**Pneumatic hand rehabilitation glove, right hand, medium**

**Who and why**
- For people recovering from a stroke whose hand will not close or open by itself. They exercise at home, often with one helper.
- Our brand sells it online at a middle price; cost matters, but a returned glove costs more than a better part. We expect 20,000 a year.

**What it does**
- A worn glove, driven by air, that closes the hand to a fist and opens it again.
- Fingers bend at least 60° at the knuckles, 70° at the middle joints and 35° at the end joints. The thumb closes against the index finger.
- Closing help of at least 0.1 N·m at each finger joint through the first half of its travel; opening help of at least 0.08 N·m.
- A full close within 3 s.
- Helps to hold a half-litre bottle, about 0.1 kg a digit.
- Any digit can be left out of the exercise.
- If power fails, the hand must be free to open.

**Fits**
- Hands 160 to 185 mm long and 80 to 95 mm wide, including stiff hands that a helper must ease in.
- Our pump unit: one outlet, -0.6 to +1.0 bar, 4 l/min, relieved at 1.3 bar. It vents when stopped or without power.
- Its socket: 7.6 mm bore. Its latch needs a groove 5.8 mm in diameter and 1.6 mm wide, starting 2 mm inside the socket's face.
- The pump stands at least 1 m from the wrist.

**Limits**
- Under 200 g with the hose.
- Indoors; sweat and disinfectant wipes. Nothing hard against the skin. Skin-contact materials to ISO 10993-10.
- 100,000 full grips.

**Delivery and returns**
- Arrives ready to wear, in a plain carton without shaped inserts, and survives parcel handling.
- One leaking digit must not scrap the glove; it is replaced without sewing.

The designer's answer:

**1. What the hand and the pump ask for**

The wearer's joints are the hinges, so the glove has to push at the right places and otherwise give way. The pump offers pressure and vacuum through one outlet. At 1.3 bar the parts must hold; at 1.0 bar they must do the work.

The bottle sets a force. A digit that carries 1 N by friction of 0.5 presses with 2 N. At 50 mm from the knuckle that is 0.10 N·m, the same size as the closing help.

**2. Bellows along the back of each digit**

A bellows on the back lengthens under pressure. The finger under it can't, so it curls. Vacuum shuts the folds and straightens it, and no actuator lies in the palm, where the bottle goes.

- Flat fabric bladders are lighter, but they collapse under vacuum and can't pull the hand open.
- Solid silicone benders of 16 x 16 mm with a 10 mm bore weigh about 20 g each, or 100 g for five. That is half the mass limit before hose and cloth.

**3. Size the bellows by torque**

Crests are 16 mm across and roots 8.6. The effective diameter is about 12 mm, or 114 mm², which pushes 11.4 N at 1 bar. The axis rides 8.7 mm above the cloth, so a crest clears it by 0.7. The stay tapes (decision 5) put the hinges 6.5 to 8 mm under the back's face.

| Joint | Lever, mm | From straight, N·m | Left for the wearer, N·m |
|---|---|---|---|
| Finger knuckles | 15.2 | 0.17 | 0.12 |
| Middle joints, long fingers | 16.2 | 0.18 | 0.11 |
| End joints, long fingers | 16.2 | 0.18 | 0.14 |
| Little finger, both end joints | 15.2 | 0.17 | 0.11 |
| Thumb | 16.7 | 0.19 | 0.13 to 0.14 |

The last column is an estimate after folds and cloth take their share. It applies in an open grasp, not in the fist. Vacuum pulls at least 0.06 N/mm² x 114 mm² = 6.8 N, or 0.10 N·m on the shortest lever.

**4. One closed tube a digit**

Three bellows a finger, joined by couplers, would add four sealed ends. Instead each digit has one blown tube with a closed tip, so its only opening is the neck. Groups of folds lie over the joints and plain lands lie between them.

- Index, middle and ring share a long tube with 8, 8 and 10 folds.
- The little finger's end joints are only 15 mm apart, less than one 17 mm clip. One group of 11 folds spans both. The thumb uses the same short tube.

The tubes are LDPE with a 0.27 mm wall, which is cheap and blows easily. The price is strain: the 7.2 mm neck is spread by a third to pass the nipple's 9.6 mm head and stays stretched to 8.2 mm, and the folds stretch by an estimated 20 to 33% in a fist. LDPE yields at such strains. The fallback is a blown polyurethane elastomer. The last column of the torque table is worked for that softer material, so LDPE leaves less.

**5. Keep the thrust out of the cloth**

The back must stretch. At the middle joint its face grows by 7.5 mm x 1.48 rad = 11 mm, over 20 mm between tacks. That calls for a four-way stretch cloth, and such cloth can't also hold 11.4 N of thrust. A woven polyester stay tape, 5 x 0.5 mm, therefore runs from the first holder to the second, with 4 mm of ease over the knuckle. From there it follows both sides of the digit, level with the joints, where its length hardly changes, and crosses under the tip.

The digits are 2 mm jersey-faced neoprene. Cuff and palm are 3.5 mm with a loop face, so the hook patches hold on the cloth itself.

**6. Clips that can be opened**

Gluing or sewing the tubes in would make every leak a scrapped glove. Each tube lies in PP seats: 13 clip seats and 5 tip seats. A saddle keys the tube by its waist, and a cover snaps over it. The clips squeeze nothing and seal nothing. Thrust acts 9 mm above a seat's sole, so each seat is stitched down at both ends to stop it rocking.

**7. One hose, five valves**

Five separate 6 x 4 mm tubes to the pump would weigh about 110 g. One 7 x 4.5 mm hose weighs about 32 g and suits the single outlet. A six-way manifold at the cuff splits the air, and a bought three-way stopcock in each branch turns a digit off. One manifold has 6 barbs; a chain of four tees would have 12. The valves hang in their soft tubes and can give way in a parcel.

A two-way stopcock would keep a digit that is shut off under pressure bent until its valve is opened. The three-way kind shuts off the supply and vents the digit through a 1 mm hole in its barrel. It vents only one of its two ports, and that one must face the digit: the other way round, the valve traps the digit's air and bleeds the supply.

Of the manifold's 42 mm, the rear 28 reach past the cuff's edge and would touch the bare forearm. A pad of the cuff's cloth, 32 x 40 mm, is therefore sewn to the cuff's back and runs 31 mm past its edge. Two ends of stay tape, tacked to the pad, are tied over the manifold's trunk between its arms.

**8. Getting a stiff hand in**

The palm panel is free along the little finger's side, so the wrist opens. A flap closes over it. A strap from the back runs through the thumb's web and across the palm, and hooks onto the flap.

**Making, at 20,000 a year**

- Panels, flap, strap, manifold pad and hook patches: die-cut. None curves two ways at one place, so a flat blank is enough.
- Finger stalls, both thumb pieces and thumb root: stretched over heated lasts, because they curve two ways.
- Seats, covers, nipples (HDPE), manifold and hose plug (acetal): injection moulded, with 1° draft on walls and less on long core pins.
- Bellows: extrusion-blown. The narrow, deep folds are hard to fill and need a trial shot.
- Bought: stopcocks, polyurethane tube and hose, O-ring 5 x 1.5, stay tape and edge binding.

**Assembly and service**

1. Sew the finger backs to the black back, then the seats and tapes while the cloth is open.
2. Sew the tapes into the stalls' sides and close the fingers with them. Sew the thumb's seats on before its pad.
3. Add palm, binding, manifold pad with its tape ends, flap and strap.
4. Spread each bellows' neck over its nipple and leak-test it.
5. Lay the actuators in and snap the covers on.
6. Push on tubes, valves, manifold, hose and plug, and tie the manifold down. The valves' two barbs look alike, so put the glove under pressure and shut each valve in turn: its digit must go slack.

To replace a bellows, spring its covers off, pull one tube off its barb and lift the actuator out.

**Check against the brief**

| Target | Verdict |
|---|---|
| Finger bend 60/70/35° | Long fingers: to be tested; the fist is set at 62/75/40°. Little finger: missed; its end joints are estimated to stop near 80% of range, 68° at the middle joint |
| Thumb to index finger | To be tested |
| Closing 0.1 N·m over half the travel | Long fingers: to be tested; with the fallback elastomer the 0.11 is estimated to last to 58% of the middle joints' range, with LDPE less. Little finger's end joints: likely missed; theirs lasts to about 40%. The short tube's second group needs at least 14 folds (11 x 50/40 = 13.75), which should also cure the little finger's bend; it puts the tip seats of little finger and thumb about 5 mm further out, and the torque is then to be tested |
| Opening 0.08 N·m | To be tested; 0.10 worked out |
| Close within 3 s | To be tested. The fist needs 120 to 160 cm³ of free air; at 67 cm³/s that is 1.8 to 2.4 s |
| Half-litre bottle | To be tested where it bears 50 mm from the knuckle: 0.10 N·m needed, an estimated 0.12 at the knuckle with the fallback elastomer, with LDPE less. Likely missed at the fingertip, which needs 0.17; a wider bellows must be worked out for it |
| Any digit left out | Met, one valve each |
| Free without power | Met with each valve at either of its stops: open digits vent through the pump, shut ones through their valves. A valve left about halfway still traps its digit's air, so the instructions say to turn each one to its stop |
| Hand size | To be tested on both extremes; joint spacing is fixed |
| Stiff hand, one helper | To be tested |
| Pump socket | Met: 7.4 mm spigot, O-ring squeezed 17%, groove as given |
| Relief at 1.3 bar | Stopcocks: met, rated for 2 bar. Not shown for the tubes' necks and the clips, where the thrust grows to 11.4 x 1.3 = 14.8 N; to be worked out with the new tube wall |
| Hose over 1 m | Met, about 1.2 m |
| Under 200 g | Likely met, to be weighed; a like glove has 170 g with its hose |
| Nothing hard on the skin | Under the manifold met: the pad runs 31 mm past the cuff's edge, the manifold 28, and the pad is 32 mm wide under the manifold's 28. Not met yet on the little finger's side: its valve hangs beside the bare edge of the hand and must move over the cuff or get cloth under it, and the strap's hook tape runs past the flap over the bare palm and must be cut back. Elsewhere the mouldings lie outside the cloth |
| Sweat and wipes | No metal to rust; wipes to be tested |
| ISO 10993-10 | To be tested on the chosen cloth, and on the stay tape, binding and hose, which touch the skin too |
| 100,000 grips | Likely missed in LDPE, whose neck and folds yield; the fallback elastomer is to be tested. The bellows must be blown in it instead, at a higher price, with the wall worked out anew for 1.3 bar and for the vacuum, which can flatten the plain lands of a softer tube. A thicker wall stiffens the folds, so torques and fold counts must be worked out after it |
| Parcel handling | To be tested in the plain carton, without inserts |
| Ready to wear | Met: it is packed with its hose and plug fitted |
| Leak repaired without sewing | Met: three or four snapped covers and one tube come off, and no seam is opened |
| Middle price | Not costed; to be worked out before release, with the elastomer tubes |

Three more points stay open. The manifold is tied to a pad that stretches, so a hard tug on the hose can still reach the branch tubes and their barbs; a tape that doesn't stretch must take the pull to the cuff. In a full fist only about 0.06 N·m is left at the knuckles and 0.025 at the middle joints, by estimate and with the fallback elastomer. The bones also turn deeper than the glove's hinges, so a finger slides about 10 mm in its stall; whether that chafes must be tried on wearers.

The model below still has LDPE tubes, 11 folds and 16 mm crests. All three hold up release: the blow moulds can't be cut before they are settled. The little finger's valve and the strap's hook tape must be put right before release too.

design.py (build123d, millimetres) builds the pieces and their assembly, and ends with product, the parts list, where each made piece names the folder of its shop programs. Its other words: bodies: what moves as one, the first standing still; joins: how the copies of a body hold; joints: a tree, each at 0 in the pose drawn; stops: copies that meet at the end of a range; cables: drawn only; order: each copy with the way it comes from, and how far; show: about six seconds of the product at work; stands: false if it is held, hung or bolted down; slings: cloth or cord fast to two bodies; limbs: a latch, tab or flap that bends as part of its piece; yearly: how many are made in a year; spec: the ratings, loads, sizes and flows of such a product; drives: what moves each axis; tools: tool points with their payload. Part 1 of 2:

FILE: design.py
"""Pneumatic hand rehabilitation glove, right hand, size M, drawn open with its bellows shut."""

import math
from collections import namedtuple
from itertools import accumulate, pairwise

from build123d import *


# The hand's frame: x across the hand toward the little finger, y along it from the cuff's edge, z out of its back.
LEAN = 32
WRIST_HEIGHT = 105
HAND = Pos(0, 0, WRIST_HEIGHT) * Rot(0, -LEAN, 0) * Rot(90, 0, 0)
DRAFT, CORE_DRAFT = 1, 0.6  # degrees on walls; the share of it that long core pins and end faces take
ROOT_R = 0.3  # inside corners of mouldings
FACE_RISE = 0.12  # shoulders that lie along the draw are coned by it

# Cloth: neoprene faced with jersey (orange) or with loop (black), listed as fabric
# Panels that curve one way are die-cut flat; the stalls and the thumb's root are stretched over heated lasts.
# They meet edge to edge under a zigzag stitch, as neoprene is sewn, and need no allowance.
ORANGE_T, BLACK_T, STRAP_T = 2, 3.5, 3  # over the facings; the digits are of a four-way stretch grade
SINK = 0.3  # what is sewn on presses into it
BINDING_D, BINDING_LAP = 4, 0.6
FAR = 250  # beyond every panel

CREST_D, LAND_D, WAIST_D = 16, 10.6, 8.6
FOLD_ROOT_D, FOLD_R, BELLOWS_WALL, NECK_BORE = 8.6, 0.42, 0.27, 7.2  # the folds' rounding is in mid-wall
CHORDS = 4
Group = namedtuple("Group", "count length")  # its folds, and the room between its lands
BELLOWS = {"Long": (Group(8, 14.4), Group(8, 14.4), Group(10, 18.2)), "Short": (Group(8, 14.4), Group(11, 19.4))}
LAND_L, WAIST_L, SHOULDER_R, WAIST_R = 17.6, 6, 0.75, 0.2
TIP_NECK_L, TIP_WAIST_L, BULB_L, BULB_R = 3.3, 1.8, 3.8, 1.2

# Clips: a seat whose saddle keys the bellows by its waist, and a cover that snaps over it. They seal nothing and squeeze nothing.
CLIP_L = 17
AXIS_H = 9  # from the seat's sole to the bellows' axis
SEAT_W, SEAT_WALL, SADDLE_D, SADDLE_DROP = 11.9, 1.2, 8.8, 0.6
CLIP_BORE, COVER_GAP, COVER_LEG_T, FLARE_L = 10.9, 11.9, 0.8, 2  # the bore flares to the legs' gap at each mouth
COVER_D = COVER_GAP + 2 * COVER_LEG_T
COVER_LEG = AXIS_H - SEAT_WALL - 0.2
EAR_W, EAR_L = 15.5, 2.2
TOE_W, TOE_L = 14, 3.6
BUTT_T, BUTT_D, SIDE_DROP = 1.6, 10.4, 3.2  # the wall that the closed tip pushes on, and the tip seat's sides under the axis
LUG_OUT, LUG_L, LUG_H, LUG_Z, LATCH_PLAY = 0.6, 4, 1.4, -5.8, 0.12  # catches by 0.5
WINDOW_L, WINDOW_H = LUG_L + 0.6, LUG_H + 0.5
WINDOW_Z = LUG_Z - LATCH_PLAY + WINDOW_H / 2
# Each seat is bar-tacked through a row of holes in an open flange at either end.
STITCH_D, STITCH_PITCH, STITCH_COUNT, STITCH_EASE = 1.3, 2.6, 4, 0.25
STITCH_Y = 5.8  # from a clip's middle

# Inlet nipple: its spigot stretches the bellows' neck from 7.2 to 8.2 and seals in it; the neck is drawn unstretched
# The neck is spread to pass over the head, which is wider than the saddle and traps the bellows' shoulder against it.
SPIGOT_D, SPIGOT_BORE, KEY_D, KEY_T = 8.2, 4.6, 10.6, 1.3
HEAD_D, HEAD_NOSE_D, HEAD_L, HEAD_AT = 9.6, 6.8, 4, 3.5  # the head starts so far past the clip's middle
FLANGE_D, FLANGE_T = 14, 1.5

# Polyurethane tube 6 x 4, 85 Shore A, and its barbs; the bore swells by 0.1 at the relief pressure
TUBE_D, TUBE_BORE = 6, 4
BARB_L, BARB_D, SHANK_D, NOSE_D, BARB_CONE, AIRWAY_D = 7, 5, 4.4, 3.9, 3.5, 2.4

# Finger valve: a bought three-way stopcock with barbs for 4 mm tube. Shut, it vents its digit through a hole in the barrel
BARREL_D, BARREL_L = 10, 13
PORT_D, PORT_Y = 6.4, 5.5
STEM_D, STEM_GRIP, STEM_CORE_D, STEM_WEB = 6.6, 0.07, 4.2, 2.3
BEAD_OUT, BEAD_L = 0.12, 1.6
HUB_D, HUB_H, WING_SPAN, WING_W, WING_TIP = 10, 4, 28, 4.4, 3.2
VALVE_TURN, STOP_W, STOP_H = 90, 2.4, 1.2
VENT_D = 1  # in the barrel, and in the plug's side
END_PLAY = 0.1

# Six-way manifold
CROSS_PITCH, ARM_X, TRUNK_END, TRUNK_D, ARM_D, WEB_W, WEB_T = 14, 7, 7, 8.5, 7.5, 12, 2
TRUNK_BORE = 2.7
MANIFOLD = Pos(0, 0, 7.5)
PAD_W, PAD_L, PAD_Y = 32, 40, -11  # the cloth between manifold and forearm, and its middle; it reaches 3 past the manifold's end

# Polyurethane hose 7 x 4.5, 1.2 m, and its plug for the pump unit, which is a cabinet of its own and is left out
HOSE_D, HOSE_BORE, HOSE_BARB_STEP = 7, 4.5, 0.5
HOSE_RUN = 36
COIL_AT, COIL_R, COIL_TURNS, COIL_PITCH, COIL_TAIL = (94, 26), 33, 5, 7.1, 26
GRIP_D, GRIP_WAIST_D, GRIP_L, PLUG_D, PLUG_L = 11, 8.6, 14, 7.4, 11  # for a 7.6 socket
LATCH_D, LATCH_W, LATCH_AT = 5.8, 1.6, 2  # the groove for the socket's latch, from the grip
RING_BORE, RING_CORD, RING_GROOVE_W, RING_AT = 5, 1.5, 2.1, 7  # O-ring 5 x 1.5, squeezed 17%

# Digits: the frame of each has its origin on the actuator's axis at the inlet, y along the digit, z out of its back.
RIDE = AXIS_H - SINK
THUMB_HEADING, THUMB_DIP = 27, 34
DIGITS = {
    "index": Pos(-28, 74, RIDE) * Rot(0, 0, 9),
    "middle": Pos(-5, 84, RIDE) * Rot(0, 0, 3),
    "ring": Pos(21.5, 75, RIDE) * Rot(0, 0, -2),
    "little": Pos(47, 83, RIDE) * Rot(0, 0, -1.5),
    "thumb": Pos(-56, 51, -22) * Rot(0, 0, THUMB_HEADING) * Rot(-THUMB_DIP, 0, 0) * Rot(0, -90, 0),  # it bends toward the index finger's side
}
KINDS = {"index": "Long", "middle": "Long", "ring": "Long", "little": "Short", "thumb": "Short"}

# The glove bends over the wearer's joints, as deep as its stay tapes let it: name, place along the digit, depth under the back,
# range, degrees a second, and the N m that are left for the wearer at 1 bar once folds and cloth have taken their share
# Peak: straight, where 114 mm2 push 11.4 N. Rated: reached in an open grasp; in the closed fist the arched folds leave less. At -0.6 bar they pull 7 to 11 N.
# In the fist a back stretches by half at most between its tacks. The bones turn a little deeper, so a finger slides about 10 into the spare length of its stall.
Knuckle = namedtuple("Knuckle", "name y depth bend speed rated peak")
FINGER_JOINTS = (Knuckle("MCP", 23, 6.5, 70, 35, 0.12, 0.17), Knuckle("PIP", 60, 7.5, 85, 45, 0.11, 0.18), Knuckle("DIP", 88, 7.5, 45, 25, 0.14, 0.18))
JOINTS = {
    "index": FINGER_JOINTS,
    "middle": FINGER_JOINTS,
    "ring": FINGER_JOINTS,
    "little": (Knuckle("MCP", 21, 6.5, 70, 35, 0.12, 0.17), Knuckle("PIP", 53, 6.5, 85, 45, 0.11, 0.17), Knuckle("DIP", 68, 6.5, 45, 25, 0.11, 0.17)),
    "thumb": (Knuckle("MCP", 27, 8, 45, 25, 0.13, 0.19), Knuckle("IP", 59, 8, 55, 30, 0.14, 0.19)),
}
TIP_BEND = 5  # a back starts to bend so far before the last joint
BAR = 1
FIST, THUMB_BENT, THUMB_ON_INDEX = 0.88, 0.7, 0.1  # shares of the ranges at which the digits meet something

# Valves hang in their tubes: place, heading, pitch and roll. No tube bends under R 12, where it would kink.
VALVES = {
    "index": Pos(-28.5, 45, 13) * Rot(0, 0, -10) * Rot(-13, 0, 0) * Rot(0, -68, 0),
    "middle": Pos(-2.5, 48, 9.2) * Rot(0, 0, 4) * Rot(0, 10, 0),
    "ring": Pos(26.5, 46, 9) * Rot(0, 0, 17) * Rot(0, -32, 0),
    "little": Pos(56, 42, 8) * Rot(0, 0, 16) * Rot(0, 125, 0),
    "thumb": Pos(-56, 26, -4) * Rot(0, 0, -20) * Rot(-34, 0, 0) * Rot(0, -80, 0),
}
# The loop from each to the manifold: its lead off the valve, its lead off the manifold, and the point that it bows toward
LOOPS = {"index": (12, 4, (-36, -1, 7)), "middle": (), "ring": (15, 5, (32, -1, 8)), "little": (29, 39, (57, -13, 8)), "thumb": (19, 14, (-72, -19, -9))}

# Back and cuff wrap an oval wrist. A fold is a frame on the line where a panel starts to turn down, with x outward across it, its inside radius and its angle.
Fold = namedtuple("Fold", "line radius angle")
CUFF_DEPTH, LITTLE_R, SIDE_SEAM = 43, 19, -14  # the thumb's side is half round, with its seam at this z
CUFF_R, PALM_R = CUFF_DEPTH / 2, CUFF_DEPTH - LITTLE_R
THUMB_SIDE, LITTLE_SIDE = Pos(-14, 0) * Rot(0, 0, 190), Pos(6, 0) * Rot(0, 0, -25)
PATCH_L, PATCH_W, PATCH_T, PATCH_R = 32, 20, 1, 2  # hook tape between palm panel and flap
PALM_SIDE = LITTLE_SIDE * Pos(LITTLE_R - PALM_R - PATCH_T - BLACK_T, 0)  # where palm panel and flap start to turn up toward the back
PALM_OPENING = [(17, 0), (36, 42), (8, 66)]  # the palm panel's free edge, under the flap
LITTLE_EDGE = [(50, 39), (37, 46), (38, 64), (44, 79), (55, 82)]  # the back's free edge, from the flap to the knuckle
THUMB_EDGE = [(-45, 56), (-45, 0)]  # and from the knuckle through the thumb's web
# The seam between black and orange passes in front of every first seat.
KNUCKLE_SEAM = [(56.5, 101), (40, 101), (36, 93.5), (15, 93.5), (3, 102), (-13, 102), (-17, 95), (-37.5, 92)]
EDGE_R = 5

# A last has its base in xy and runs along y. Each row is a section: its place, its two sides, its height, and how much of that is curved.
Row = namedtuple("Row", "y left right rise curve")
Last = namedtuple("Last", "rows dome")  # the tip closes over the length of its dome
LAST_FOOT, LAST_PAST, LAST_SECTIONS = 4, 3, 16  # it reaches so far under the cloth's rim and past its mouth

# Fingers: flat orange cloth covers the knuckles and all four, and a closed stall in one piece is sewn under each. The three long fingers share theirs.
# A stall reaches from the web to the tip, and tapers in depth
STALLS = {
    "Long": Last((Row(56, -12, 12, 19.5, 14), Row(88, -12, 12, 16.5, 13), Row(125, -12, 12, 10, 9)), 12),
    "Short": Last((Row(48, -10.5, 10.5, 17, 12), Row(68, -10.5, 10.5, 15, 11.5), Row(92, -10.5, 10.5, 10, 9)), 10.5),
}
FINGERS = {"index": (4.5, 0), "middle": (0.5, 0), "ring": (-2.5, -2), "little": (-3, 0)}  # degrees that the cloth fans out about the tip anchor, and its shift there
INDEX_EDGE = ((-42.5, 109), (-43, 121))  # the cloth's edge passes outside the index finger's second seat
WEBS, WEB_R, BACK_SEAM = (Pos(-21, 139) * Rot(0, 0, 8), Pos(6, 141), Pos(33.5, 129) * Rot(0, 0, -4.5)), 1.5, 39

# A stay tape, woven polyester 5 x 0.5, takes each digit's thrust back to its first seat, under which both its ends are tacked.
# It has 4 of ease over the knuckle and is tacked again under the second seat. From there on it is sewn into both sides of the stall,
# level with the joints' axes, where its length doesn't change, and it crosses under the tip seat, whose tacks go through it
STAY_T, STAY_IN, STAY_FREE = 0.5, 1.5, 3  # it lies so far inside the stall, and is left unsewn so far to each side of a joint

# Thumb: an orange back and a pad, sewn rim to rim from the web round the tip. The black root flares from its mouth into the cuff.
THUMB_AT = DIGITS["thumb"] * Pos(0, 0, -RIDE)
THUMB_SEAM, THUMB_RISE, THUMB_TAPER = 18, 23, 18  # the orange starts so far past the inlet; the rim lies so deep there, and climbs toward the tip at this angle
THUMB_CROWN = (THUMB_AT * Pos(0, THUMB_SEAM)).position
THUMB_SLANT = math.degrees(math.atan(math.tan(math.radians(THUMB_DIP)) / math.cos(math.radians(THUMB_TAPER))))  # of the thumb to its mouth
ROOT_AT = Pos(THUMB_CROWN.X, THUMB_CROWN.Y) * Rot(0, 0, THUMB_HEADING + THUMB_TAPER) * Pos(THUMB_RISE, 0) * Rot(0, -90, 0)
THUMB_RIM = ROOT_AT * Pos(THUMB_CROWN.Z, 0) * Rot(0, 0, THUMB_SLANT)
THUMB_ROOT = Last((Row(-32, -CUFF_DEPTH, 0, 36.7, 26), Row(-24, -43, -1, 31.7, 24.5), Row(-16, -43.5, -4.5, 28.3, 21.5), Row(-8, -45, -10, 25.7, 18), Row(0, -48, -15, THUMB_RISE, 15)), 0)
THUMB_BACK = Last((Row(-12, -13.5, 13.5, 26, 16), Row(30, -13.5, 13.5, 14.9, 12), Row(72, -11.5, 11.5, 3.8, 3.5)), 10)
THUMB_PAD = Last((Row(5, -13.7, 13.7, 11, 10.5), Row(46, -13, 13, 9.5, 9), Row(72, -11.5, 11.5, 5.3, 5)), THUMB_BACK.dome)

# The flap is sewn to the back's side, wraps the wrist and ends round on the heel of the hand.
FLAP_W, FLAP_END, FLAP_ROOT = 46, (-2, 29), ((50, -2), (50, 41))  # the round end's centre, and where its two edges head
FLAP_Z = -CUFF_DEPTH - PATCH_T

# The strap is cut flat, as two legs that meet at a knee, where it is waisted for the thumb's web. x runs along the palm leg from the flap's fold.
STRAP_W, TAB_L, PALM_LEG, BACK_LEG, KNEE, KNEE_RADII = 21, 22, 67, 117, 63, (30, 70)
STRAP_CROSSING, STRAP_SKEW = 56, 30  # where it crosses that fold, and how far from square
STRAP_AT = PALM_SIDE * Pos(0, STRAP_CROSSING, FLAP_Z - BLACK_T - PATCH_T + SINK) * Rot(0, 180, 0) * Rot(0, 0, STRAP_SKEW)
STRAP_KNEE = Pos(PALM_LEG, 0) * Rot(0, 0, -KNEE)
# Its rolls on the flat: the tab round the flap; then into the hollow of the palm, and through the web onto the back
TAB_ROLL = Fold(Rot(0, 0, 180 - STRAP_SKEW), PALM_R + BLACK_T + 2 * PATCH_T - SINK, 30)
STRAP_ROLLS = (Fold(Pos(13, 0) * Rot(0, 0, -2), 18, 36.5), Fold(STRAP_KNEE * Pos(32, 0) * Rot(0, 0, 35.5), 7, 135.5))
TAB_PATCH_END = 10

THREAD_D, BOX_L, BOX_W, BOX_R = 0.6, 20, 11, 1.5  # the top stitching, and its box on each end of the strap
ZIGZAG_W, ZIGZAG_STEP, ZIGZAGS = 3, 2, ((-23, -11), (2, 15), (31, 41))  # where the knuckle seam shows between the actuators
STITCH_STEP = 5
TAB_BOX_AT, BACK_BOX_AT, HEM = 11, -8, 1.4  # the boxes from the strap's start and end; the stitching's distance from an edge


# ---- Die-cut cloth

# A panel's inside lies flat in its own xy plane and turns down at each fold. It is cut to the room that it keeps where it is placed.
Panel = namedtuple("Panel", "place folds thickness keep")


def trim(x=(-FAR, FAR), y=(-FAR, FAR), z=(-FAR, FAR)):
    """The room between straight cuts."""
    return Solid.make_box(x[1] - x[0], y[1] - y[0], z[1] - z[0], Plane((x[0], y[0], z[0])))


def pattern(corners):
    """A flat outline from corners (x, y) or (x, y, radius)."""
    with BuildSketch() as outline:
        Polygon([corner[:2] for corner in corners], align=None)
        for x, y, *radius in corners:
            if radius:
                fillet(outline.vertices().sort_by_distance((x, y, 0))[0], *radius)
    return outline.face()


def prism(outline):
    """The room inside an outline."""
    return Solid.extrude(Pos(0, 0, -FAR / 2) * outline, (0, 0, FAR))


def plan(place, x=0, y=0):
    return tuple((place * Pos(x, y)).position)[:2]


def rolled(fold, share=1):
    """The frame on the cloth's inside, so far through a fold."""
    return fold.line * Pos(0, 0, -fold.radius) * Rot(0, fold.angle * share, 0) * Pos(0, 0, fold.radius)


def skin(panel):
    """The faces of a panel's inside, each with the fold that it lies in."""
    keep, flat, sheets = panel.place.inverse() * panel.keep, Face.make_rect(2 * FAR, 2 * FAR), []
    for fold in panel.folds:
        flat = flat.split(Plane(fold.line * Plane.YZ.location), Keep.BOTTOM)
        arc = Edge.make_three_point_arc(*((rolled(fold, share) * Pos(0, FAR)).position for share in (0, 0.5, 1)))
        sheets.append((fold, Face.extrude(arc, fold.line.y_axis.direction * -2 * FAR)))
    return [(fold, face) for fold, sheet in [(None, flat), *sheets] for face in sheet.intersect(keep) or []]


def cloth(panel):
    inside = [face for _, face in skin(panel)]
    with BuildPart() as piece:
        thicken(inside, amount=panel.thickness)
    return piece.part


def stations(kind):
    """Where each land starts along a digit; the last is the tip's neck."""
    return list(accumulate((LAND_L + group.length for group in BELLOWS[kind]), initial=0))


def eased(corners):
    return [(*corner, EDGE_R) for corner in corners]


def knuckle_seam():
    return [KNUCKLE_SEAM[0], *eased(KNUCKLE_SEAM[1:-1]), KNUCKLE_SEAM[-1]]


def back_panel():
    keep = prism(pattern([(LITTLE_EDGE[0][0], 0), LITTLE_EDGE[0], *eased(LITTLE_EDGE[1:]), *knuckle_seam(), *THUMB_EDGE]))
    return Panel(Pos(0, 0, -BLACK_T), [Fold(THUMB_SIDE, CUFF_R - BLACK_T, SEAM_ANGLE), Fold(LITTLE_SIDE, LITTLE_R - BLACK_T, 90)], BLACK_T, keep)


SEAM_ANGLE = round(math.degrees(math.acos((CUFF_R + SIDE_SEAM) / (CUFF_R - BLACK_T))))
OVER = Rot(180, 0, 0)  # a panel on the palm's side lies turned over


def palm_panel():
    """The heel of the hand. It goes on round the wrist inside the flap."""
    base, _, rim, *_ = THUMB_ROOT.rows
    seam = [tuple((ROOT_AT * Pos(0, y, z)).position)[:2] for y, z in ((rim.y, 0), (base.y, 0), (base.y, CUFF_DEPTH))]
    keep = prism(pattern([PALM_OPENING[0], *eased(PALM_OPENING[1:]), *seam, (seam[-1][0], 0)]))
    folds = [Fold(OVER * THUMB_SIDE * OVER, CUFF_R - BLACK_T, 180 - SEAM_ANGLE), Fold(OVER * PALM_SIDE * OVER, PALM_R - BLACK_T, 75)]
    return Panel(Pos(0, 0, BLACK_T - CUFF_DEPTH) * OVER, folds, BLACK_T, keep)


def flap_panel(out=0, up=0):
    """With out and up, grown to the middle of its binding."""
    (x, low), (_, high) = FLAP_ROOT
    with BuildSketch() as outline:
        with BuildLine():
            ends = []
            for corner, side in ((Vector(x, low - out), -1), (Vector(x, high + out), 1)):
                reach, radius = corner - Vector(FLAP_END), FLAP_W / 2 + out
                ends.append(Line(corner, Vector(FLAP_END) + reach.normalized().rotate(Axis.Z, side * math.degrees(math.acos(radius / reach.length))) * radius))
            ThreePointArc(ends[0] @ 1, Vector(FLAP_END) - Vector(radius, 0), ends[1] @ 1)
            Line(ends[0] @ 0, ends[1] @ 0)
        make_face()
    return Panel(Pos(0, 0, FLAP_Z - up) * OVER, [Fold(OVER * PALM_SIDE * OVER, PALM_R + PATCH_T + up, 90)], BLACK_T, prism(outline.face()))


def finger_at(finger):
    """The frame of a finger's cloth, on its back."""
    anchor, (skew, shift) = stations(KINDS[finger])[-1] + TIP_END / 2, FINGERS[finger]
    return DIGITS[finger] * Pos(shift, anchor, -RIDE) * Rot(0, 0, skew) * Pos(0, -anchor, 0)


def finger_side(finger, side, y):
    """Where one edge of a finger's cloth crosses that y of the hand."""
    edge = finger_at(finger) * Pos(side * STALLS[KINDS[finger]].rows[-1].right, 0)
    return edge.y_axis.intersect(Plane.XZ.offset(-y)).X, y


def orange_outline():
    """Over the knuckles and round the four fingers."""
    corners, webs = [*knuckle_seam(), *eased(INDEX_EDGE)], [web.position.Y for web in WEBS]
    for k, finger in enumerate(FINGERS):
        tip = STALLS[KINDS[finger]].rows[-1]
        corners += [(*finger_side(finger, -1, y), WEB_R) for y in webs[:k][-1:]]
        corners += [(*plan(finger_at(finger), x, tip.y), tip.right - 0.05) for x in (tip.left, tip.right)]
        corners += [(*finger_side(finger, 1, y), WEB_R) for y in webs[k:k + 1]]
    return pattern(corners)


def back_at(finger):
    return DIGITS[finger] * Pos(0, 0, -RIDE - ORANGE_T)


def orange_panel(finger, base=False):
    """A finger's share of that outline: from the second seat to the tip, or back to the black cloth."""
    k = list(FINGERS).index(finger)
    with BuildPart() as room:
        add(prism(orange_outline()))
        add(back_at(finger) * trim(y=(0, BACK_SEAM) if base else (BACK_SEAM, FAR)), mode=Mode.INTERSECT)
        for n, web in enumerate(WEBS):
            split(bisect_by=Plane(web * Plane.YZ.location), keep=Keep.TOP if n < k else Keep.BOTTOM)
    return Panel(back_at(finger), [], ORANGE_T, room.part)


def make_back_panel():
    return cloth(back_panel())


def make_palm_panel():
    return cloth(palm_panel())


def make_wrist_flap():
    return cloth(flap_panel())


def make_index_base_back():
    return cloth(orange_panel("index", base=True))


def make_index_back():
    return cloth(orange_panel("index"))


def make_middle_base_back():
    return cloth(orange_panel("middle", base=True))


def make_middle_back():
    return cloth(orange_panel("middle"))


def make_ring_base_back():
    return cloth(orange_panel("ring", base=True))


def make_ring_back():
    return cloth(orange_panel("ring"))


def make_little_base_back():
    return cloth(orange_panel("little", base=True))


def make_little_back():
    return cloth(orange_panel("little"))


def k_factor(radius, thickness):
    return 0.5 if radius > 3 * thickness else 0.43


def allowance(fold, thickness):
    """The flat cloth that a fold takes."""
    return math.radians(fold.angle) * (fold.radius + k_factor(fold.radius, thickness) * thickness)


def laid(rolls, thickness, x, y):
    """The frame at which a point of a flat band comes to lie, past these rolls."""
    place = Location()
    for roll in rolls:
        length = allowance(roll, thickness)
        run = min(max(plan(roll.line.inverse(), x, y)[0], 0), length)
        place *= rolled(roll, run / length) * Pos(-run, 0) * roll.line.inverse()
    return place * Pos(x, y)


def band(corners, thickness, *arms):
    """A flat band whose arms are laid through their rolls, one after the other."""
    def parted(face, line):
        return [face.split(Plane(line * Plane.YZ.location), side) for side in (Keep.BOTTOM, Keep.TOP)]

    flats, bends = [[Location(), pattern(corners)]], []
    for rolls in arms:
        flat = flats[0]
        for roll in rolls:
            length, sections = allowance(roll, thickness), []
            for share in (k / LAST_SECTIONS for k in range(LAST_SECTIONS + 1)):
                line = roll.line * Pos(length * share, 0)
                across = line.inverse() * flat[1].intersect(line * Edge.make_line((0, -FAR), (0, FAR))).edge()
                sections.append(flat[0] * rolled(roll, share) * Face.extrude(across, (0, 0, thickness)))
            bends.append(sections)
            flat[1], beyond = parted(flat[1], roll.line)[0], parted(flat[1], line)[1]
            flats.append(flat := [flat[0] * rolled(roll) * line.inverse(), beyond])
    with BuildPart() as piece:
        for place, face in flats:
            extrude(place * face, amount=thickness, dir=place.z_axis.direction)
        for sections in bends:
            loft(sections)
    return piece.part


def round_end(place, x):
    return [(*plan(place, x, y), STRAP_W / 2 - 0.05) for y in (STRAP_W / 2, -STRAP_W / 2)]


def strap_corners():
    inner, outer = ((*plan(Pos(PALM_LEG, 0) * Rot(0, 0, -KNEE / 2), y=side * STRAP_W / 2 / math.cos(math.radians(KNEE / 2))), radius) for side, radius in zip((-1, 1), KNEE_RADII))
    return [*round_end(Location(), -TAB_L - STRAP_W / 2), inner, *round_end(STRAP_KNEE, BACK_LEG + STRAP_W / 2)[::-1], outer]


def tab_patch_corners():
    return [*strap_corners()[:2], (TAB_PATCH_END, -STRAP_W / 2), (TAB_PATCH_END, STRAP_W / 2)]


PATCH_ROLL = TAB_ROLL._replace(radius=TAB_ROLL.radius - PATCH_T)


def make_strap():
    """Box-stitched to the back of the cuff; it runs through the thumb's web and across the palm, and hooks onto the flap."""
    return band(strap_corners(), STRAP_T, [TAB_ROLL], STRAP_ROLLS)


def make_tab_patch():
    """Hook tape that lines the strap's palm end to its edge."""
    return band(tab_patch_corners(), PATCH_T, [PATCH_ROLL])


def make_hook_patch():
    with BuildPart() as patch:
        with BuildSketch():
            RectangleRounded(PATCH_L, PATCH_W, PATCH_R)
        extrude(amount=PATCH_T)
    return patch.part


def make_manifold_pad():
    """Sewn to the cuff's back, it keeps the manifold off the bare forearm."""
    with BuildPart() as pad:
        with BuildSketch():
            RectangleRounded(PAD_W, PAD_L, EDGE_R)
        extrude(amount=BLACK_T)
    return pad.part


def binding(path):
    with BuildPart() as tape:
        with BuildSketch(Plane(path @ 0, z_dir=path % 0)):
            Circle(BINDING_D / 2)
        sweep(path=path)
    return tape.part


def cuff_edge():
    """Round the wrist, from the flap's root to the palm panel's free edge."""
    mouth, arcs = Plane.XZ.offset(BINDING_D / 2 - BINDING_LAP), []
    for panel, k, way in ((back_panel(), 1, -1), (back_panel(), 0, 1), (palm_panel(), 0, -1), (palm_panel(), 1, 1)):
        arcs += [(panel.place * rolled(panel.folds[k], n / 6) * Pos(0, 0, BLACK_T / 2)).y_axis.intersect(mouth) for n in range(7)[::way]]
    return Edge.make_spline([arcs[0], *(b for a, b in pairwise(arcs) if a != b)])


def flap_edge():
    """Along one side of the flap, round its end and back."""
    faces = [face for _, face in skin(flap_panel(BINDING_D / 2 - BINDING_LAP, BLACK_T / 2))]
    across = (OVER * PALM_SIDE).y_axis
    return Pos(0, 0, BLACK_T / 2) * Wire([edge for face in faces for edge in face.edges().filter_by(across, reverse=True)])


def make_cuff_binding():
    return binding(cuff_edge())


def make_flap_binding():
    return binding(flap_edge())


# ---- Cloth that is shaped on a last

def row_at(last, y, wall=0):
    """The section at y, on a fair curve through the rows, so far inside the cloth's face."""
    def fair(y):
        shares = [math.prod((y - other.y) / (row.y - other.y) for other in last.rows if other is not row) for row in last.rows]
        return [sum(share * size for share, size in zip(shares, sizes)) for sizes in zip(*last.rows)]

    row = Row(*fair(y))
    inset = Row(*(wall * math.hypot(1, b - a) for a, b in zip(fair(y - 0.5), fair(y + 0.5))))
    left, right, into = row.left + inset.left, row.right - inset.right, y - last.rows[-1].y + last.dome
    full = math.sqrt(1 - (into / (last.dome - wall)) ** 2) if last.dome and into > 0 else 1
    middle, half = (left + right) / 2, (right - left) / 2 * full
    return Row(y, middle - half, middle + half, (row.rise - inset.rise) * full, (row.curve - inset.rise) * full)


def on_row(row, angle):
    """A point of a section's curved top, from its right side over to its left."""
    middle, half = (row.left + row.right) / 2, (row.right - row.left) / 2
    return Vector(middle + half * math.cos(math.radians(angle)), row.y, row.rise - row.curve * (1 - math.sin(math.radians(angle))))


def arch(row):
    top = Edge.make_spline([on_row(row, angle) for angle in range(0, 181, 15)], [(0, 0, way * row.curve * math.radians(15)) for way in (1, -1)], parameters=list(range(13)), scale=False)
    corners = top @ 1, (row.left, row.y, -LAST_FOOT), (row.right, row.y, -LAST_FOOT), top @ 0
    return Face(Wire([top, *(Edge.make_line(a, b) for a, b in pairwise(corners))]))


def last_body(last, wall=0):
    """The solid inside the cloth's face; with wall, the last itself. Its sections close up toward a tip."""
    past, shares = LAST_PAST if wall else LAST_PAST / 2, [k / LAST_SECTIONS for k in range(LAST_SECTIONS + 1)]
    start, end = last.rows[0].y - past, last.rows[-1].y + (-wall if last.dome else past)
    places = [end - (end - start) * (max(share, 0.02) ** 2 if last.dome else share) for share in shares]
    return Solid.make_loft([arch(row_at(last, y, wall)).outer_wire() for y in places])


def shaped(last, thickness, keep=None):
    """Cloth over a last, trimmed at its rim and mouth."""
    with BuildPart() as piece:
        add(last_body(last))
        add(trim(y=(last.rows[0].y, last.rows[-1].y + last.dome), z=(0, FAR)), mode=Mode.INTERSECT)
        add(last_body(last, thickness), mode=Mode.SUBTRACT)
        if keep:
            add(keep, mode=Mode.INTERSECT)
    return piece.part


def make_finger_stall():
    return shaped(STALLS["Long"], ORANGE_T)


def make_little_stall():
    return shaped(STALLS["Short"], ORANGE_T)


def make_thumb_back():
    return shaped(THUMB_BACK, ORANGE_T, Rot(0, 0, -THUMB_SLANT) * trim(y=(0, FAR)))


def make_thumb_pad():
    return shaped(THUMB_PAD, ORANGE_T)


def make_thumb_root():
    """Round the ball of the thumb. It leaves the palm panel without a crease, and its upper edge is sewn to the back's."""
    return shaped(THUMB_ROOT, BLACK_T, trim(x=(-FAR, SIDE_SEAM + BLACK_T / 3)))


# ---- Actuators

def turned(points, root=0):
    """A solid about z from (diameter, z) points that run anticlockwise; root rounds the inside corners that have room for it."""
    corners = [Vector(d / 2, z) for d, z in points]
    inside = [b for a, b, c in zip(corners, corners[1:], corners[2:]) if (b - a).normalized().cross((c - b).normalized()).Z < -0.9 and min(abs(b - a), abs(c - b)) > 1.1 * root]
    with BuildPart() as solid:
        with BuildSketch(Plane.XZ) as profile:
            with BuildLine():
                Polyline(corners, close=True)
            make_face()
            if root:
                fillet([v for v in profile.vertices() if Vector(v) in inside], root)
        revolve(axis=Axis.Z)
    return solid.part


def slope(length):
    """What a diameter gains by its draft."""
    return 2 * length * math.tan(math.radians(DRAFT))


def bellows_bends(kind):
    """The bends of the wall from neck to tip, as (centre, outside radius); a hollow one has a negative radius. The first land starts at z = 0."""
    def bend(d, z, radius):
        return Vector(d / 2 - radius, z), radius

    def shoulder(z, way, waist=WAIST_D):
        return [bend(waist, z - way * WAIST_R, -WAIST_R), bend(LAND_D, z + way * SHOULDER_R, SHOULDER_R)][::way]

    crest, root, neck = FOLD_R + BELLOWS_WALL / 2, BELLOWS_WALL / 2 - FOLD_R, NECK_BORE + 2 * BELLOWS_WALL
    z, near, far = 0, (LAND_L - WAIST_L) / 2, (LAND_L + WAIST_L) / 2
    bends = [bend(neck, near, 0), *shoulder(far, 1, neck)]
    for count, length in BELLOWS[kind]:
        if z:
            bends += shoulder(z + near, -1) + shoulder(z + far, 1)
        z, step = z + LAND_L, length / count / 2
        folds = [bend(CREST_D, z + k * step, crest) if k % 2 else bend(FOLD_ROOT_D, z + k * step, root) for k in range(1, 2 * count)]
        bends += [bend(LAND_D, z, root), *folds, bend(LAND_D, z + length, root)]
        z += length
    bulb = z + TIP_NECK_L + TIP_WAIST_L
    bends += shoulder(z + TIP_NECK_L, -1) + shoulder(bulb, 1) + [bend(LAND_D, bulb + BULB_L - BULB_R, BULB_R)]
    return bends + [(Vector(0, bulb + BULB_L - BULB_R), BULB_R)]


def bellows_skin(kind, inside):
    """One face of the wall: an arc at each bend, and the tangents between them."""
    circles = [(centre, radius - BELLOWS_WALL * inside) for centre, radius in bellows_bends(kind)]
    edges, way = [], None
    for (a, ra), (b, rb) in pairwise(circles):
        normal = (b - a).normalized().rotate(Axis.Z, -math.degrees(math.acos((ra - rb) / abs(b - a))))
        if edges and edges[-1] @ 1 != a + normal * ra:
            arc = Edge.make_tangent_arc(edges[-1] @ 1, way, a + normal * ra)
            edges += [Edge.make_line(arc @ (k / CHORDS), arc @ ((k + 1) / CHORDS)) for k in range(CHORDS)] if inside or ra < 0 else [arc]
        edges.append(Edge.make_line(a + normal * ra, b + normal * rb))
        way = edges[-1] % 1
    return edges


def bellows(kind):
    outside, inside = bellows_skin(kind, False), bellows_skin(kind, True)
    ends = Edge.make_line(outside[0] @ 0, inside[0] @ 0), Edge.make_line(outside[-1] @ 1, inside[-1] @ 1)
    with BuildPart() as tube:
        with BuildSketch(Plane.XZ):
            make_face([*outside, *inside, *ends])
        revolve(axis=Axis.Z)
    return tube.part


def make_long_bellows():
    return bellows("Long")


def make_short_bellows():
    """For the thumb and the little finger, where its second group spans both end joints."""
    return bellows("Short")


def barb(root, step=0):
    """A barb for the 6 x 4 tube from z = root on; with step, for the wider hose."""
    return [(SHANK_D + step, root), (SHANK_D + step, root + BARB_L - BARB_CONE), (BARB_D + step, root + BARB_L - BARB_CONE), (NOSE_D + step, root + BARB_L)]


def make_inlet_nipple():
    """Along z from the middle of its clip toward the wrist. The bellows' neck stops on the key, and the saddle lies between key and head."""
    key, flange, nose = WAIST_L / 2, LAND_L / 2, -HEAD_AT - HEAD_L
    root = flange + FLANGE_T
    outside = [(HEAD_NOSE_D, nose), (HEAD_D, -HEAD_AT), (SPIGOT_D, -HEAD_AT), (SPIGOT_D, key), (KEY_D, key + FACE_RISE / 2), (KEY_D, key + KEY_T - FACE_RISE / 2), (SPIGOT_D, key + KEY_T)]
    outside += [(SPIGOT_D, flange), (FLANGE_D, flange + FACE_RISE / 2), (FLANGE_D, root - 2 * FACE_RISE), *barb(root)]
    return turned([*outside, (AIRWAY_D + slope(BARB_L), root + BARB_L), (AIRWAY_D, flange), (SPIGOT_BORE, flange), (SPIGOT_BORE + slope(flange - nose), nose)], ROOT_R)


def seat(sole, foot, box, well, rows, butt=False):
    """Along y under the bellows' axis; sole, foot, box and well run between two y. The box carries saddles and lugs, and leaves the rows of holes open."""
    floor, middle = -AXIS_H + SEAT_WALL, sum(box) / 2
    with BuildPart() as tray:
        with BuildSketch(Plane.XY.offset(-AXIS_H)):
            for wide, y0, y1 in ((SEAT_W, *sole), foot):
                with Locations((0, (y0 + y1) / 2)):
                    RectangleRounded(wide, y1 - y0, 0.8)
        extrude(amount=SEAT_WALL, taper=DRAFT)
        with BuildSketch(Plane((0, middle, -AXIS_H))):
            Rectangle(SEAT_W, box[1] - box[0] + slope(AXIS_H / 2))
        extrude(amount=AXIS_H - SADDLE_DROP, taper=DRAFT)
        with BuildSketch(Plane.XZ.offset(-sole[0])):
            Circle(SADDLE_D / 2)
        extrude(amount=sole[0] - sole[1], mode=Mode.SUBTRACT)
        if butt:
            with BuildSketch(Plane((0, (well[0] + sole[1]) / 2, -SIDE_DROP))):
                Rectangle(CREST_D, sole[1] - well[0])
            extrude(amount=SIDE_DROP, taper=-DRAFT, mode=Mode.SUBTRACT)
            with BuildPart() as wall:
                with BuildSketch(Plane((0, (well[1] + box[1]) / 2, floor))):
                    Rectangle(BUTT_D, box[1] - well[1] + slope(AXIS_H / 2 - SEAT_WALL))
                extrude(amount=BUTT_D / 2 - floor, taper=DRAFT)
                with BuildSketch(Plane.XZ.offset(-box[0])):
                    with Locations((0, -AXIS_H - 0.3)):
                        SlotCenterToCenter(2 * AXIS_H, BUTT_D + 0.2, rotation=90)
                extrude(amount=-CLIP_L, mode=Mode.INTERSECT)
        with BuildPart(mode=Mode.SUBTRACT) as pit:
            with BuildSketch(Plane((0, sum(well) / 2, floor))):
                RectangleRounded(SEAT_W - 2 * SEAT_WALL - slope(AXIS_H), well[1] - well[0], 2 * ROOT_R)
            extrude(amount=2 * AXIS_H, taper=-DRAFT)
            fillet(pit.faces().sort_by(Axis.Z)[0].edges(), ROOT_R)
        with BuildSketch(Plane.XZ.offset(-middle)):
            with BuildLine():
                Polyline((SEAT_W / 2 - 0.5, LUG_Z), (COVER_GAP / 2 + LUG_OUT, LUG_Z), (COVER_GAP / 2 + LUG_OUT, LUG_Z + 0.3), (SEAT_W / 2 - 0.5, LUG_Z + LUG_H + 0.7), close=True)
            make_face()
            mirror(about=Plane.YZ)
        extrude(amount=LUG_L / 2, both=True)
        with Locations([(0, y, floor) for y in rows]), GridLocations(STITCH_PITCH, 0, STITCH_COUNT, 1):
            CounterSinkHole(STITCH_D / 2, STITCH_D / 2 + STITCH_EASE, SEAT_WALL)
    return tray.part


SADDLE_Y = WAIST_L / 2 - END_PLAY
BUTT_Y = TIP_NECK_L + TIP_WAIST_L + BULB_L + END_PLAY
TIP_BOX = (TIP_NECK_L + END_PLAY, BUTT_Y + BUTT_T)
TIP_END = TIP_BOX[1] + TOE_L
TIP_ROWS = (TIP_BOX[0] / 2, TIP_END - TOE_L / 2)


def make_clip_seat():
    """About the middle of a land."""
    return seat((-CLIP_L / 2, CLIP_L / 2), (EAR_W, -CLIP_L / 2, EAR_L - CLIP_L / 2), (-SADDLE_Y, SADDLE_Y), (SEAT_WALL - SADDLE_Y, SADDLE_Y - SEAT_WALL), (-STITCH_Y, STITCH_Y))


def make_tip_seat():
    """From the last fold on. Heel and toe are stitched down 11 apart, so the thrust can't rock it."""
    return seat((0, TIP_END), (TOE_W, TIP_END - 2 * TOE_L, TIP_END), TIP_BOX, (TIP_NECK_L + TIP_WAIST_L - END_PLAY, BUTT_Y), TIP_ROWS, butt=True)


def cover_rail(length):
    """The room inside a cover: close round the bellows in its middle, and flared at both mouths."""
    mouth = length / 2
    with BuildPart() as rail:
        with BuildSketch(Plane.XZ):
            Trapezoid(COVER_GAP + slope(COVER_LEG), COVER_LEG, 90 - DRAFT, align=(Align.CENTER, Align.MAX))
        extrude(amount=FAR / 2, both=True)
        add(turned([(0, -FAR / 2), (COVER_GAP, -FAR / 2), (COVER_GAP, -mouth), (CLIP_BORE, FLARE_L - mouth), (CLIP_BORE, mouth - FLARE_L), (COVER_GAP, mouth), (COVER_GAP, FAR / 2), (0, FAR / 2)]), rotation=(90, 0, 0))
    return rail.part


def cover(length):
    """A hood along y, about its middle, whose legs spring over the seat's lugs and catch them in their windows."""
    rail = cover_rail(length)
    with BuildPart() as hood:
        with BuildSketch(Plane.XZ):
            Circle(COVER_D / 2)
            Trapezoid(COVER_D + slope(COVER_LEG), COVER_LEG, 90 - DRAFT, align=(Align.CENTER, Align.MAX))
        extrude(amount=length / 2, both=True)
        with BuildSketch(Plane.XY.offset(-COVER_LEG)):
            Rectangle(CREST_D, length)
        extrude(amount=COVER_LEG + CREST_D / 2, taper=DRAFT * CORE_DRAFT, mode=Mode.INTERSECT)
        add(rail, mode=Mode.SUBTRACT)
        with BuildSketch(Plane.YZ):
            with Locations((0, WINDOW_Z)):
                RectangleRounded(WINDOW_L, WINDOW_H, ROOT_R)
        extrude(amount=CREST_D / 2, both=True, mode=Mode.SUBTRACT)
    return hood.part


def make_clip_cover():
    return cover(CLIP_L)


def make_tip_cover():
    return cover(TIP_BOX[1] - TIP_BOX[0])


# ---- Air side

def port(root, d, step=0):
    """A boss from the origin along z that ends in a barb."""
    return turned([(0, 0), (d, 0), (d, root - FACE_RISE), *barb(root, step), (0, root + BARB_L)])


def airway(start, end, d):
    """A cored passage along z that widens toward its mouth."""
    return turned([(0, start), (d, start), (d + slope(end - start) * CORE_DRAFT, end), (0, end)])


def stem_d(z):
    return STEM_D + slope(z)


def barrel_bore():
    top = BARREL_L / 2
    return turned([(0, -top), (stem_d(-top), -top), (stem_d(top - 0.5), top - 0.5), (stem_d(top) + 0.9, top), (0, top)])


def make_valve_body():
    """The tube runs along y, the plug stands along z; a notch in the rim stops it open and shut."""
    with BuildPart() as body:
        Cylinder(BARREL_D / 2, BARREL_L)
        for side in (90, -90):
            add(port(PORT_Y, PORT_D), rotation=(side, 0, 0))
            fillet(body.edges(Select.NEW), ROOT_R)
        add(barrel_bore(), mode=Mode.SUBTRACT)
        for side in (90, -90):
            add(airway(0, PORT_Y + BARB_L, AIRWAY_D), rotation=(side, 0, 0), mode=Mode.SUBTRACT)
        add(airway(0, BARREL_D, VENT_D), rotation=(0, -90, 0), mode=Mode.SUBTRACT)
        with BuildSketch(Plane.XY.offset(BARREL_L / 2)):
            with Locations((STOP_W / 2, -STOP_W / 2)):
                Rectangle(BARREL_D, BARREL_D, align=(Align.MAX, Align.MIN))
        extrude(amount=-STOP_H, mode=Mode.SUBTRACT)
    return body.part


def make_valve_plug():
    """Open with its wings along the tube. The bead snaps out under the barrel."""
    top, low = BARREL_L / 2 + END_PLAY, -BARREL_L / 2 - END_PLAY
    foot = stem_d(low) + STEM_GRIP
    with BuildPart() as plug:
        add(turned([(0, low - BEAD_L), (foot - 0.6, low - BEAD_L), (foot + 2 * BEAD_OUT, low - 0.4), (foot + 2 * BEAD_OUT, low), (foot, low), (stem_d(top) + STEM_GRIP, top), (HUB_D, top), (HUB_D, top + HUB_H - 0.5), (HUB_D - 1, top + HUB_H), (0, top + HUB_H)]))
        with BuildPart() as wing:
            for y, wide, high in ((0, WING_W, HUB_H - 0.4), (WING_SPAN / 2, WING_TIP, HUB_H - 1)):
                with BuildSketch(Plane.XZ.offset(y)):
                    with Locations((0, top + HUB_H / 2)):
                        RectangleRounded(wide, high, 1.2)
            loft()
            fillet(wing.faces().sort_by(Axis.Y)[0].edges(), 1.1)
            mirror(about=Plane.XZ)
        with BuildSketch(Plane.XY.offset(top)):
            Rectangle(STOP_W, BARREL_D / 2 - 0.3, align=(Align.CENTER, Align.MIN))
        extrude(amount=-STOP_H)
        add(turned([(0, STEM_WEB), (STEM_CORE_D, STEM_WEB), (STEM_CORE_D + slope(BARREL_L / 2), top + 1), (HUB_D - 4.2, top + 1.6), (HUB_D - 4, top + HUB_H), (0, top + HUB_H)]), mode=Mode.SUBTRACT)
        add(airway(STEM_WEB, BEAD_L - low, STEM_CORE_D), rotation=(180, 0, 0), mode=Mode.SUBTRACT)
        Cylinder(AIRWAY_D / 2, BARREL_D, rotation=(90, 0, 0), mode=Mode.SUBTRACT)
        add(airway(0, BARREL_D, VENT_D), rotation=(0, 90, 0), mode=Mode.SUBTRACT)  # meets the digit's port when shut
    return plug.part


# The manifold's ports, each with z out along its barb and its origin on the trunk's axis
OUTLETS = {"middle": Rot(-90, 0, 0), "index": Rot(0, -90, 0), "ring": Rot(0, 90, 0), "thumb": Pos(0, -CROSS_PITCH, 0) * Rot(0, -90, 0), "little": Pos(0, -CROSS_PITCH, 0) * Rot(0, 90, 0)}
SUPPLY = Pos(0, -CROSS_PITCH, 0) * Rot(90, 0, 0)


def manifold_ways():
    """The trunk's passage, which ends past the front cross, and one for each outlet."""
    return SUPPLY * airway(-CROSS_PITCH - 3, TRUNK_END + BARB_L, TRUNK_BORE), {digit: place * airway(0, ARM_X + BARB_L, AIRWAY_D) for digit, place in OUTLETS.items()}


def make_manifold():
    trunk, outlets = manifold_ways()
    with BuildPart() as manifold:
        with Locations((0, -CROSS_PITCH / 2, 0)):
            Cylinder(TRUNK_D / 2, CROSS_PITCH, rotation=(90, 0, 0))
            Box(WEB_W, CROSS_PITCH, WEB_T)
        add(SUPPLY * port(TRUNK_END, TRUNK_D, HOSE_BARB_STEP))
        for digit, place in OUTLETS.items():
            add(place * port(ARM_X, TRUNK_D if digit == "middle" else ARM_D))
        for passage in (trunk, *outlets.values()):
            add(passage, mode=Mode.SUBTRACT)
    return manifold.part


def make_hose_plug():
    """Along z from its nose; the pump unit's socket seals on the O-ring and latches behind it"""
    groove, root = RING_BORE + 0.1, PLUG_L + GRIP_L
    near, far = PLUG_L - RING_AT - RING_GROOVE_W / 2, PLUG_L - RING_AT + RING_GROOVE_W / 2
    nose = [(PLUG_D - 1.6, 0), (PLUG_D, 1), (PLUG_D, near), (groove, near), (groove, far), (PLUG_D, far)]
    catch = PLUG_L - LATCH_AT - LATCH_W
    nose += [(PLUG_D, catch), (LATCH_D, catch), (LATCH_D, catch + LATCH_W), (PLUG_D, catch + LATCH_W), (PLUG_D, PLUG_L)]
    grip = [(GRIP_D, PLUG_L), (GRIP_D, PLUG_L + 1.5), (GRIP_WAIST_D, PLUG_L + 3), (GRIP_WAIST_D, root - 3), (GRIP_D, root - 1.5), (GRIP_D, root)]
    middle = (root + BARB_L) / 2
    mouth = TRUNK_BORE + slope(middle) * CORE_DRAFT
    return turned([*nose, *grip, *barb(root, HOSE_BARB_STEP), (mouth, root + BARB_L), (TRUNK_BORE, middle), (mouth, 0)], ROOT_R)


def make_o_ring():
    with BuildPart() as ring:
        Torus((RING_BORE + RING_CORD) / 2, RING_CORD / 2)
    return ring.part


def tube_path(start, end, loop=()):
    """From one barb's root to another's; each frame has z out along its barb."""
    a, b = ((place * Pos(0, 0, BARB_L)).position for place in (start, end))
    off_start, off_end, *bow = loop or [abs(b - a) / 3] * 2
    with BuildLine() as path:
        Line(start.position, a)
        Bezier(a, (start * Pos(0, 0, BARB_L + off_start)).position, *bow, (end * Pos(0, 0, BARB_L + off_end)).position, b)
        Line(b, end.position)
    return path.wire()


def tube(path, d, bore):
    """Each end swells over its barb."""
    swell = turned([(d - 1, 0), (d + SHANK_D - TUBE_BORE, 0), (d + BARB_D - TUBE_BORE, BARB_L - BARB_CONE), (d - 0.1, BARB_L - 0.1), (d - 1, BARB_L - 0.1)])
    with BuildPart() as hose:
        with BuildSketch(Plane(path @ 0, z_dir=path % 0)):
            Circle(d / 2)
            Circle(bore / 2, mode=Mode.SUBTRACT)
        sweep(path=path)
        for end, way in ((path @ 0, path % 0), (path @ 1, -(path % 1))):
            add(Plane(end, z_dir=way) * swell)
    return hose.part


def finger_path(digit):
    return tube_path(DIGITS[digit] * Rot(90, 0, 0) * Pos(0, 0, FLANGE_T), VALVES[digit] * Rot(-90, 0, 0) * Pos(0, 0, PORT_Y))


def feed_path(digit):
    return tube_path(VALVES[digit] * Rot(90, 0, 0) * Pos(0, 0, PORT_Y), MANIFOLD * OUTLETS[digit] * Pos(0, 0, ARM_X), LOOPS[digit])


def make_index_tube():
    return tube(finger_path("index"), TUBE_D, TUBE_BORE)


def make_index_feed_tube():
    return tube(feed_path("index"), TUBE_D, TUBE_BORE)


def make_middle_tube():
    return tube(finger_path("middle"), TUBE_D, TUBE_BORE)


def make_middle_feed_tube():
    return tube(feed_path("middle"), TUBE_D, TUBE_BORE)


def make_ring_tube():
    return tube(finger_path("ring"), TUBE_D, TUBE_BORE)


def make_ring_feed_tube():
    return tube(feed_path("ring"), TUBE_D, TUBE_BORE)


def make_little_tube():
    return tube(finger_path("little"), TUBE_D, TUBE_BORE)


def make_little_feed_tube():
    return tube(feed_path("little"), TUBE_D, TUBE_BORE)


def make_thumb_tube():
    return tube(finger_path("thumb"), TUBE_D, TUBE_BORE)


def make_thumb_feed_tube():
    return tube(feed_path("thumb"), TUBE_D, TUBE_BORE)


PLUG_AT = Pos(COIL_AT[0] + COIL_TAIL + BARB_L + GRIP_L + PLUG_L, COIL_AT[1] - COIL_R - 6, GRIP_D / 2) * Rot(0, -90, 0)

def hose_path():
    start, plug = HAND * MANIFOLD * SUPPLY * Pos(0, 0, TRUNK_END), PLUG_AT * Pos(0, 0, PLUG_L + GRIP_L)
    run, nose = (start * Pos(0, 0, HOSE_RUN)).position, (plug * Pos(0, 0, BARB_L)).position
    turn = Rot(0, 0, -90) * Edge.make_helix(COIL_PITCH, COIL_PITCH, COIL_R, normal=(0, 0, 1), lefthand=True)
    coil = [(Pos(*COIL_AT, HOSE_D / 2 + 0.1 + COIL_PITCH * k) * turn).reversed() for k in range(COIL_TURNS)][::-1]
    lead = Spline(run, coil[0] @ 0, tangents=(run - start.position, coil[0] % 0))
    tail = Spline(coil[-1] @ 1, nose, tangents=(coil[-1] % 1, plug.position - nose))
    return Wire([Line(start.position, run), lead, *coil, tail, Line(nose, plug.position)])


def make_hose():
    return tube(hose_path(), HOSE_D, HOSE_BORE)


# ---- Where the copies lie

def along(digit, k, y=0):
    """The frame on a digit's actuator, so far past the start of its land k."""
    return HAND * DIGITS[digit] * Pos(0, stations(KINDS[digit])[k] + y, 0)


ONWARD, BACKWARD = Rot(-90, 0, 0), Rot(90, 0, 0)  # a round piece's z toward the fingertip, or the wrist
CLIPS = [(digit, k) for digit in DIGITS for k in range(len(BELLOWS[KINDS[digit]]))]
SHARING = {kind: [digit for digit in DIGITS if KINDS[digit] == kind] for kind in BELLOWS}
UNDER = Rot(0, 180, 0)  # a stall or pad hangs from its rim
STALL_AT = {finger: HAND * finger_at(finger) * Pos(0, 0, -ORANGE_T) * UNDER for finger in FINGERS}
FLAP_AT = HAND * flap_panel().place

if __name__ == "__main__":
    finger_stall = make_finger_stall()
    clip_seat, clip_cover, tip_seat, tip_cover = make_clip_seat(), make_clip_cover(), make_tip_seat(), make_tip_cover()
    inlet_nipple, short_bellows, long_bellows = make_inlet_nipple(), make_short_bellows(), make_long_bellows()
    valve_body, valve_plug = make_valve_body(), make_valve_plug()
    assembly = Compound(children=[
        HAND * back_panel().place * make_back_panel(),  # Back panel-1
        HAND * palm_panel().place * make_palm_panel(),  # Palm panel-1
        HAND * ROOT_AT * make_thumb_root(),  # Thumb root-1
        HAND * back_at("index") * make_index_base_back(),  # Index base back-1
        HAND * back_at("index") * make_index_back(),  # Index back-1
        HAND * back_at("middle") * make_middle_base_back(),  # Middle base back-1
        HAND * back_at("middle") * make_middle_back(),  # Middle back-1
        HAND * back_at("ring") * make_ring_base_back(),  # Ring base back-1
        HAND * back_at("ring") * make_ring_back(),  # Ring back-1
        HAND * back_at("little") * make_little_base_back(),  # Little base back-1
        HAND * back_at("little") * make_little_back(),  # Little back-1
        *[STALL_AT[finger] * finger_stall for finger in SHARING["Long"]],  # Finger stall
        STALL_AT["little"] * make_little_stall(),  # Little stall-1
        HAND * THUMB_RIM * make_thumb_back(),  # Thumb back-1
        HAND * THUMB_RIM * UNDER * make_thumb_pad(),  # Thumb pad-1
        FLAP_AT * make_wrist_flap(),  # Wrist flap-1
        HAND * STRAP_AT * make_strap(),  # Strap-1
        HAND * Pos(FLAP_END[0] - PATCH_W / 4, FLAP_END[1], FLAP_Z) * Rot(0, 0, 90) * make_hook_patch(),  # Hook patch-1
        HAND * STRAP_AT * Pos(0, 0, -PATCH_T) * make_tab_patch(),  # Tab patch-1
        HAND * make_cuff_binding(),  # Cuff binding-1
        HAND * Pos(0, PAD_Y, -SINK) * make_manifold_pad(),  # Manifold pad-1
        FLAP_AT * make_flap_binding(),  # Flap binding-1
        *[along(digit, k, LAND_L / 2) * clip_seat for digit, k in CLIPS],  # Clip seat
        *[along(digit, k, LAND_L / 2) * clip_cover for digit, k in CLIPS],  # Clip cover
        *[along(digit, -1) * tip_seat for digit in DIGITS],  # Tip seat
        *[along(digit, -1, sum(TIP_BOX) / 2) * tip_cover for digit in DIGITS],  # Tip cover
        *[along(digit, 0, LAND_L / 2) * BACKWARD * inlet_nipple for digit in DIGITS],  # Inlet nipple
        *[along(digit, 0) * ONWARD * long_bellows for digit in SHARING["Long"]],  # Long bellows
        *[along(digit, 0) * ONWARD * short_bellows for digit in SHARING["Short"]],  # Short bellows
        *[HAND * VALVES[digit] * valve_body for digit in DIGITS],  # Valve body
        *[HAND * VALVES[digit] * valve_plug for digit in DIGITS],  # Valve plug
        HAND * MANIFOLD * make_manifold(),  # Manifold-1
        HAND * make_index_tube(),  # Index tube-1
        HAND * make_index_feed_tube(),  # Index feed tube-1
        HAND * make_middle_tube(),  # Middle tube-1
        HAND * make_middle_feed_tube(),  # Middle feed tube-1
        HAND * make_ring_tube(),  # Ring tube-1
        HAND * make_ring_feed_tube(),  # Ring feed tube-1
        HAND * make_little_tube(),  # Little tube-1
        HAND * make_little_feed_tube(),  # Little feed tube-1
        HAND * make_thumb_tube(),  # Thumb tube-1
        HAND * make_thumb_feed_tube(),  # Thumb feed tube-1
        make_hose(),  # Hose-1
        PLUG_AT * make_hose_plug(),  # Hose plug-1
        PLUG_AT * Pos(0, 0, PLUG_L - RING_AT) * make_o_ring(),  # O-ring-1
    ])


# ---- The product

def named(piece, digit):
    return f"{piece}-{list(DIGITS).index(digit) + 1}"


def clip(part, digit, k):
    """The copy of a clip's seat or cover at station k."""
    return f"Clip {part}-{CLIPS.index((digit, k)) + 1}" if (digit, k) in CLIPS else named(f"Tip {part}", digit)


def actuator(digit):
    return f"{KINDS[digit]} bellows-{SHARING[KINDS[digit]].index(digit) + 1}"


def stall(digit):
    return {"thumb": "Thumb pad-1", "little": "Little stall-1"}.get(digit) or named("Finger stall", digit)


def bending(digit):
    """The cloth that bends at each of a digit's joints."""
    return [f"{digit.title()} base back-1", f"{digit.title()} back-1", stall(digit)][-len(JOINTS[digit]):]


def links(digit):
    return ["hand", *(f"{digit} {link}" for link in (("proximal", "distal") if digit == "thumb" else ("proximal", "middle", "distal")))]


def point(place, x=0, y=0, z=0):
    return [round(v, 3) for v in (place * Pos(x, y, z)).position]


def way(place, x=0, y=0, z=0):
    return [round(v, 5) for v in (place * Pos(x, y, z)).position - place.position]


def put(copies, place, x=0, y=0, z=0, travel=30):
    return {"put": copies, "from": way(place, x, y, z), "travel": travel}


def made(name, material, finish, **more):
    return {name: {"folder": name.lower().replace(" ", "_"), "material": material, "finish": finish, **more}}


def bought_tube(name, path, d, bore, material, finish, density):
    grams = round(path.length * math.pi / 4 * (d * d - bore * bore) * density / 1000, 1)
    return {name: {"bought": f"{material} tube {d} x {bore}, cut to {path.length:.0f}", "material": material, "finish": finish, "grams": grams, "tube": d, "flexible": True}}


def bought_binding(name, path):
    return {name: {"bought": f"fold-over elastic tape 15, cut to {path.length:.0f}", "material": "fabric", "finish": BLACK, "grams": round(path.length / 150, 1)}}  # 6.7 g a metre


def thread(stitches, finish="#6e3410 fabric"):
    """Sewing thread through (body, point) pairs."""
    spots = [spot for _, spot in stitches]
    ways = [(b - a).normalized() for a, b in zip(spots[:1] + spots[:-1], spots[1:] + spots[-1:])]
    return {"d": THREAD_D, "finish": finish, "through": [[body, point(Pos(spot)), point(Pos(heading))] for (body, spot), heading in zip(stitches, ways)]}


def box_stitch(place, rolls):
    """place: on the flat strap."""
    outline = RectangleRounded(BOX_L, BOX_W, BOX_R).wire().order_edges()
    spots = [plan(place, *tuple(edge @ t)[:2]) for edge in outline for t in ((0, 0.15, 0.5, 0.85) if edge.length > BOX_W / 2 else (0,))]
    return thread([("hand", (HAND * STRAP_AT * laid(rolls, STRAP_T, *spot) * Pos(0, 0, STRAP_T + THREAD_D / 2)).position) for spot in spots + spots[:1]])
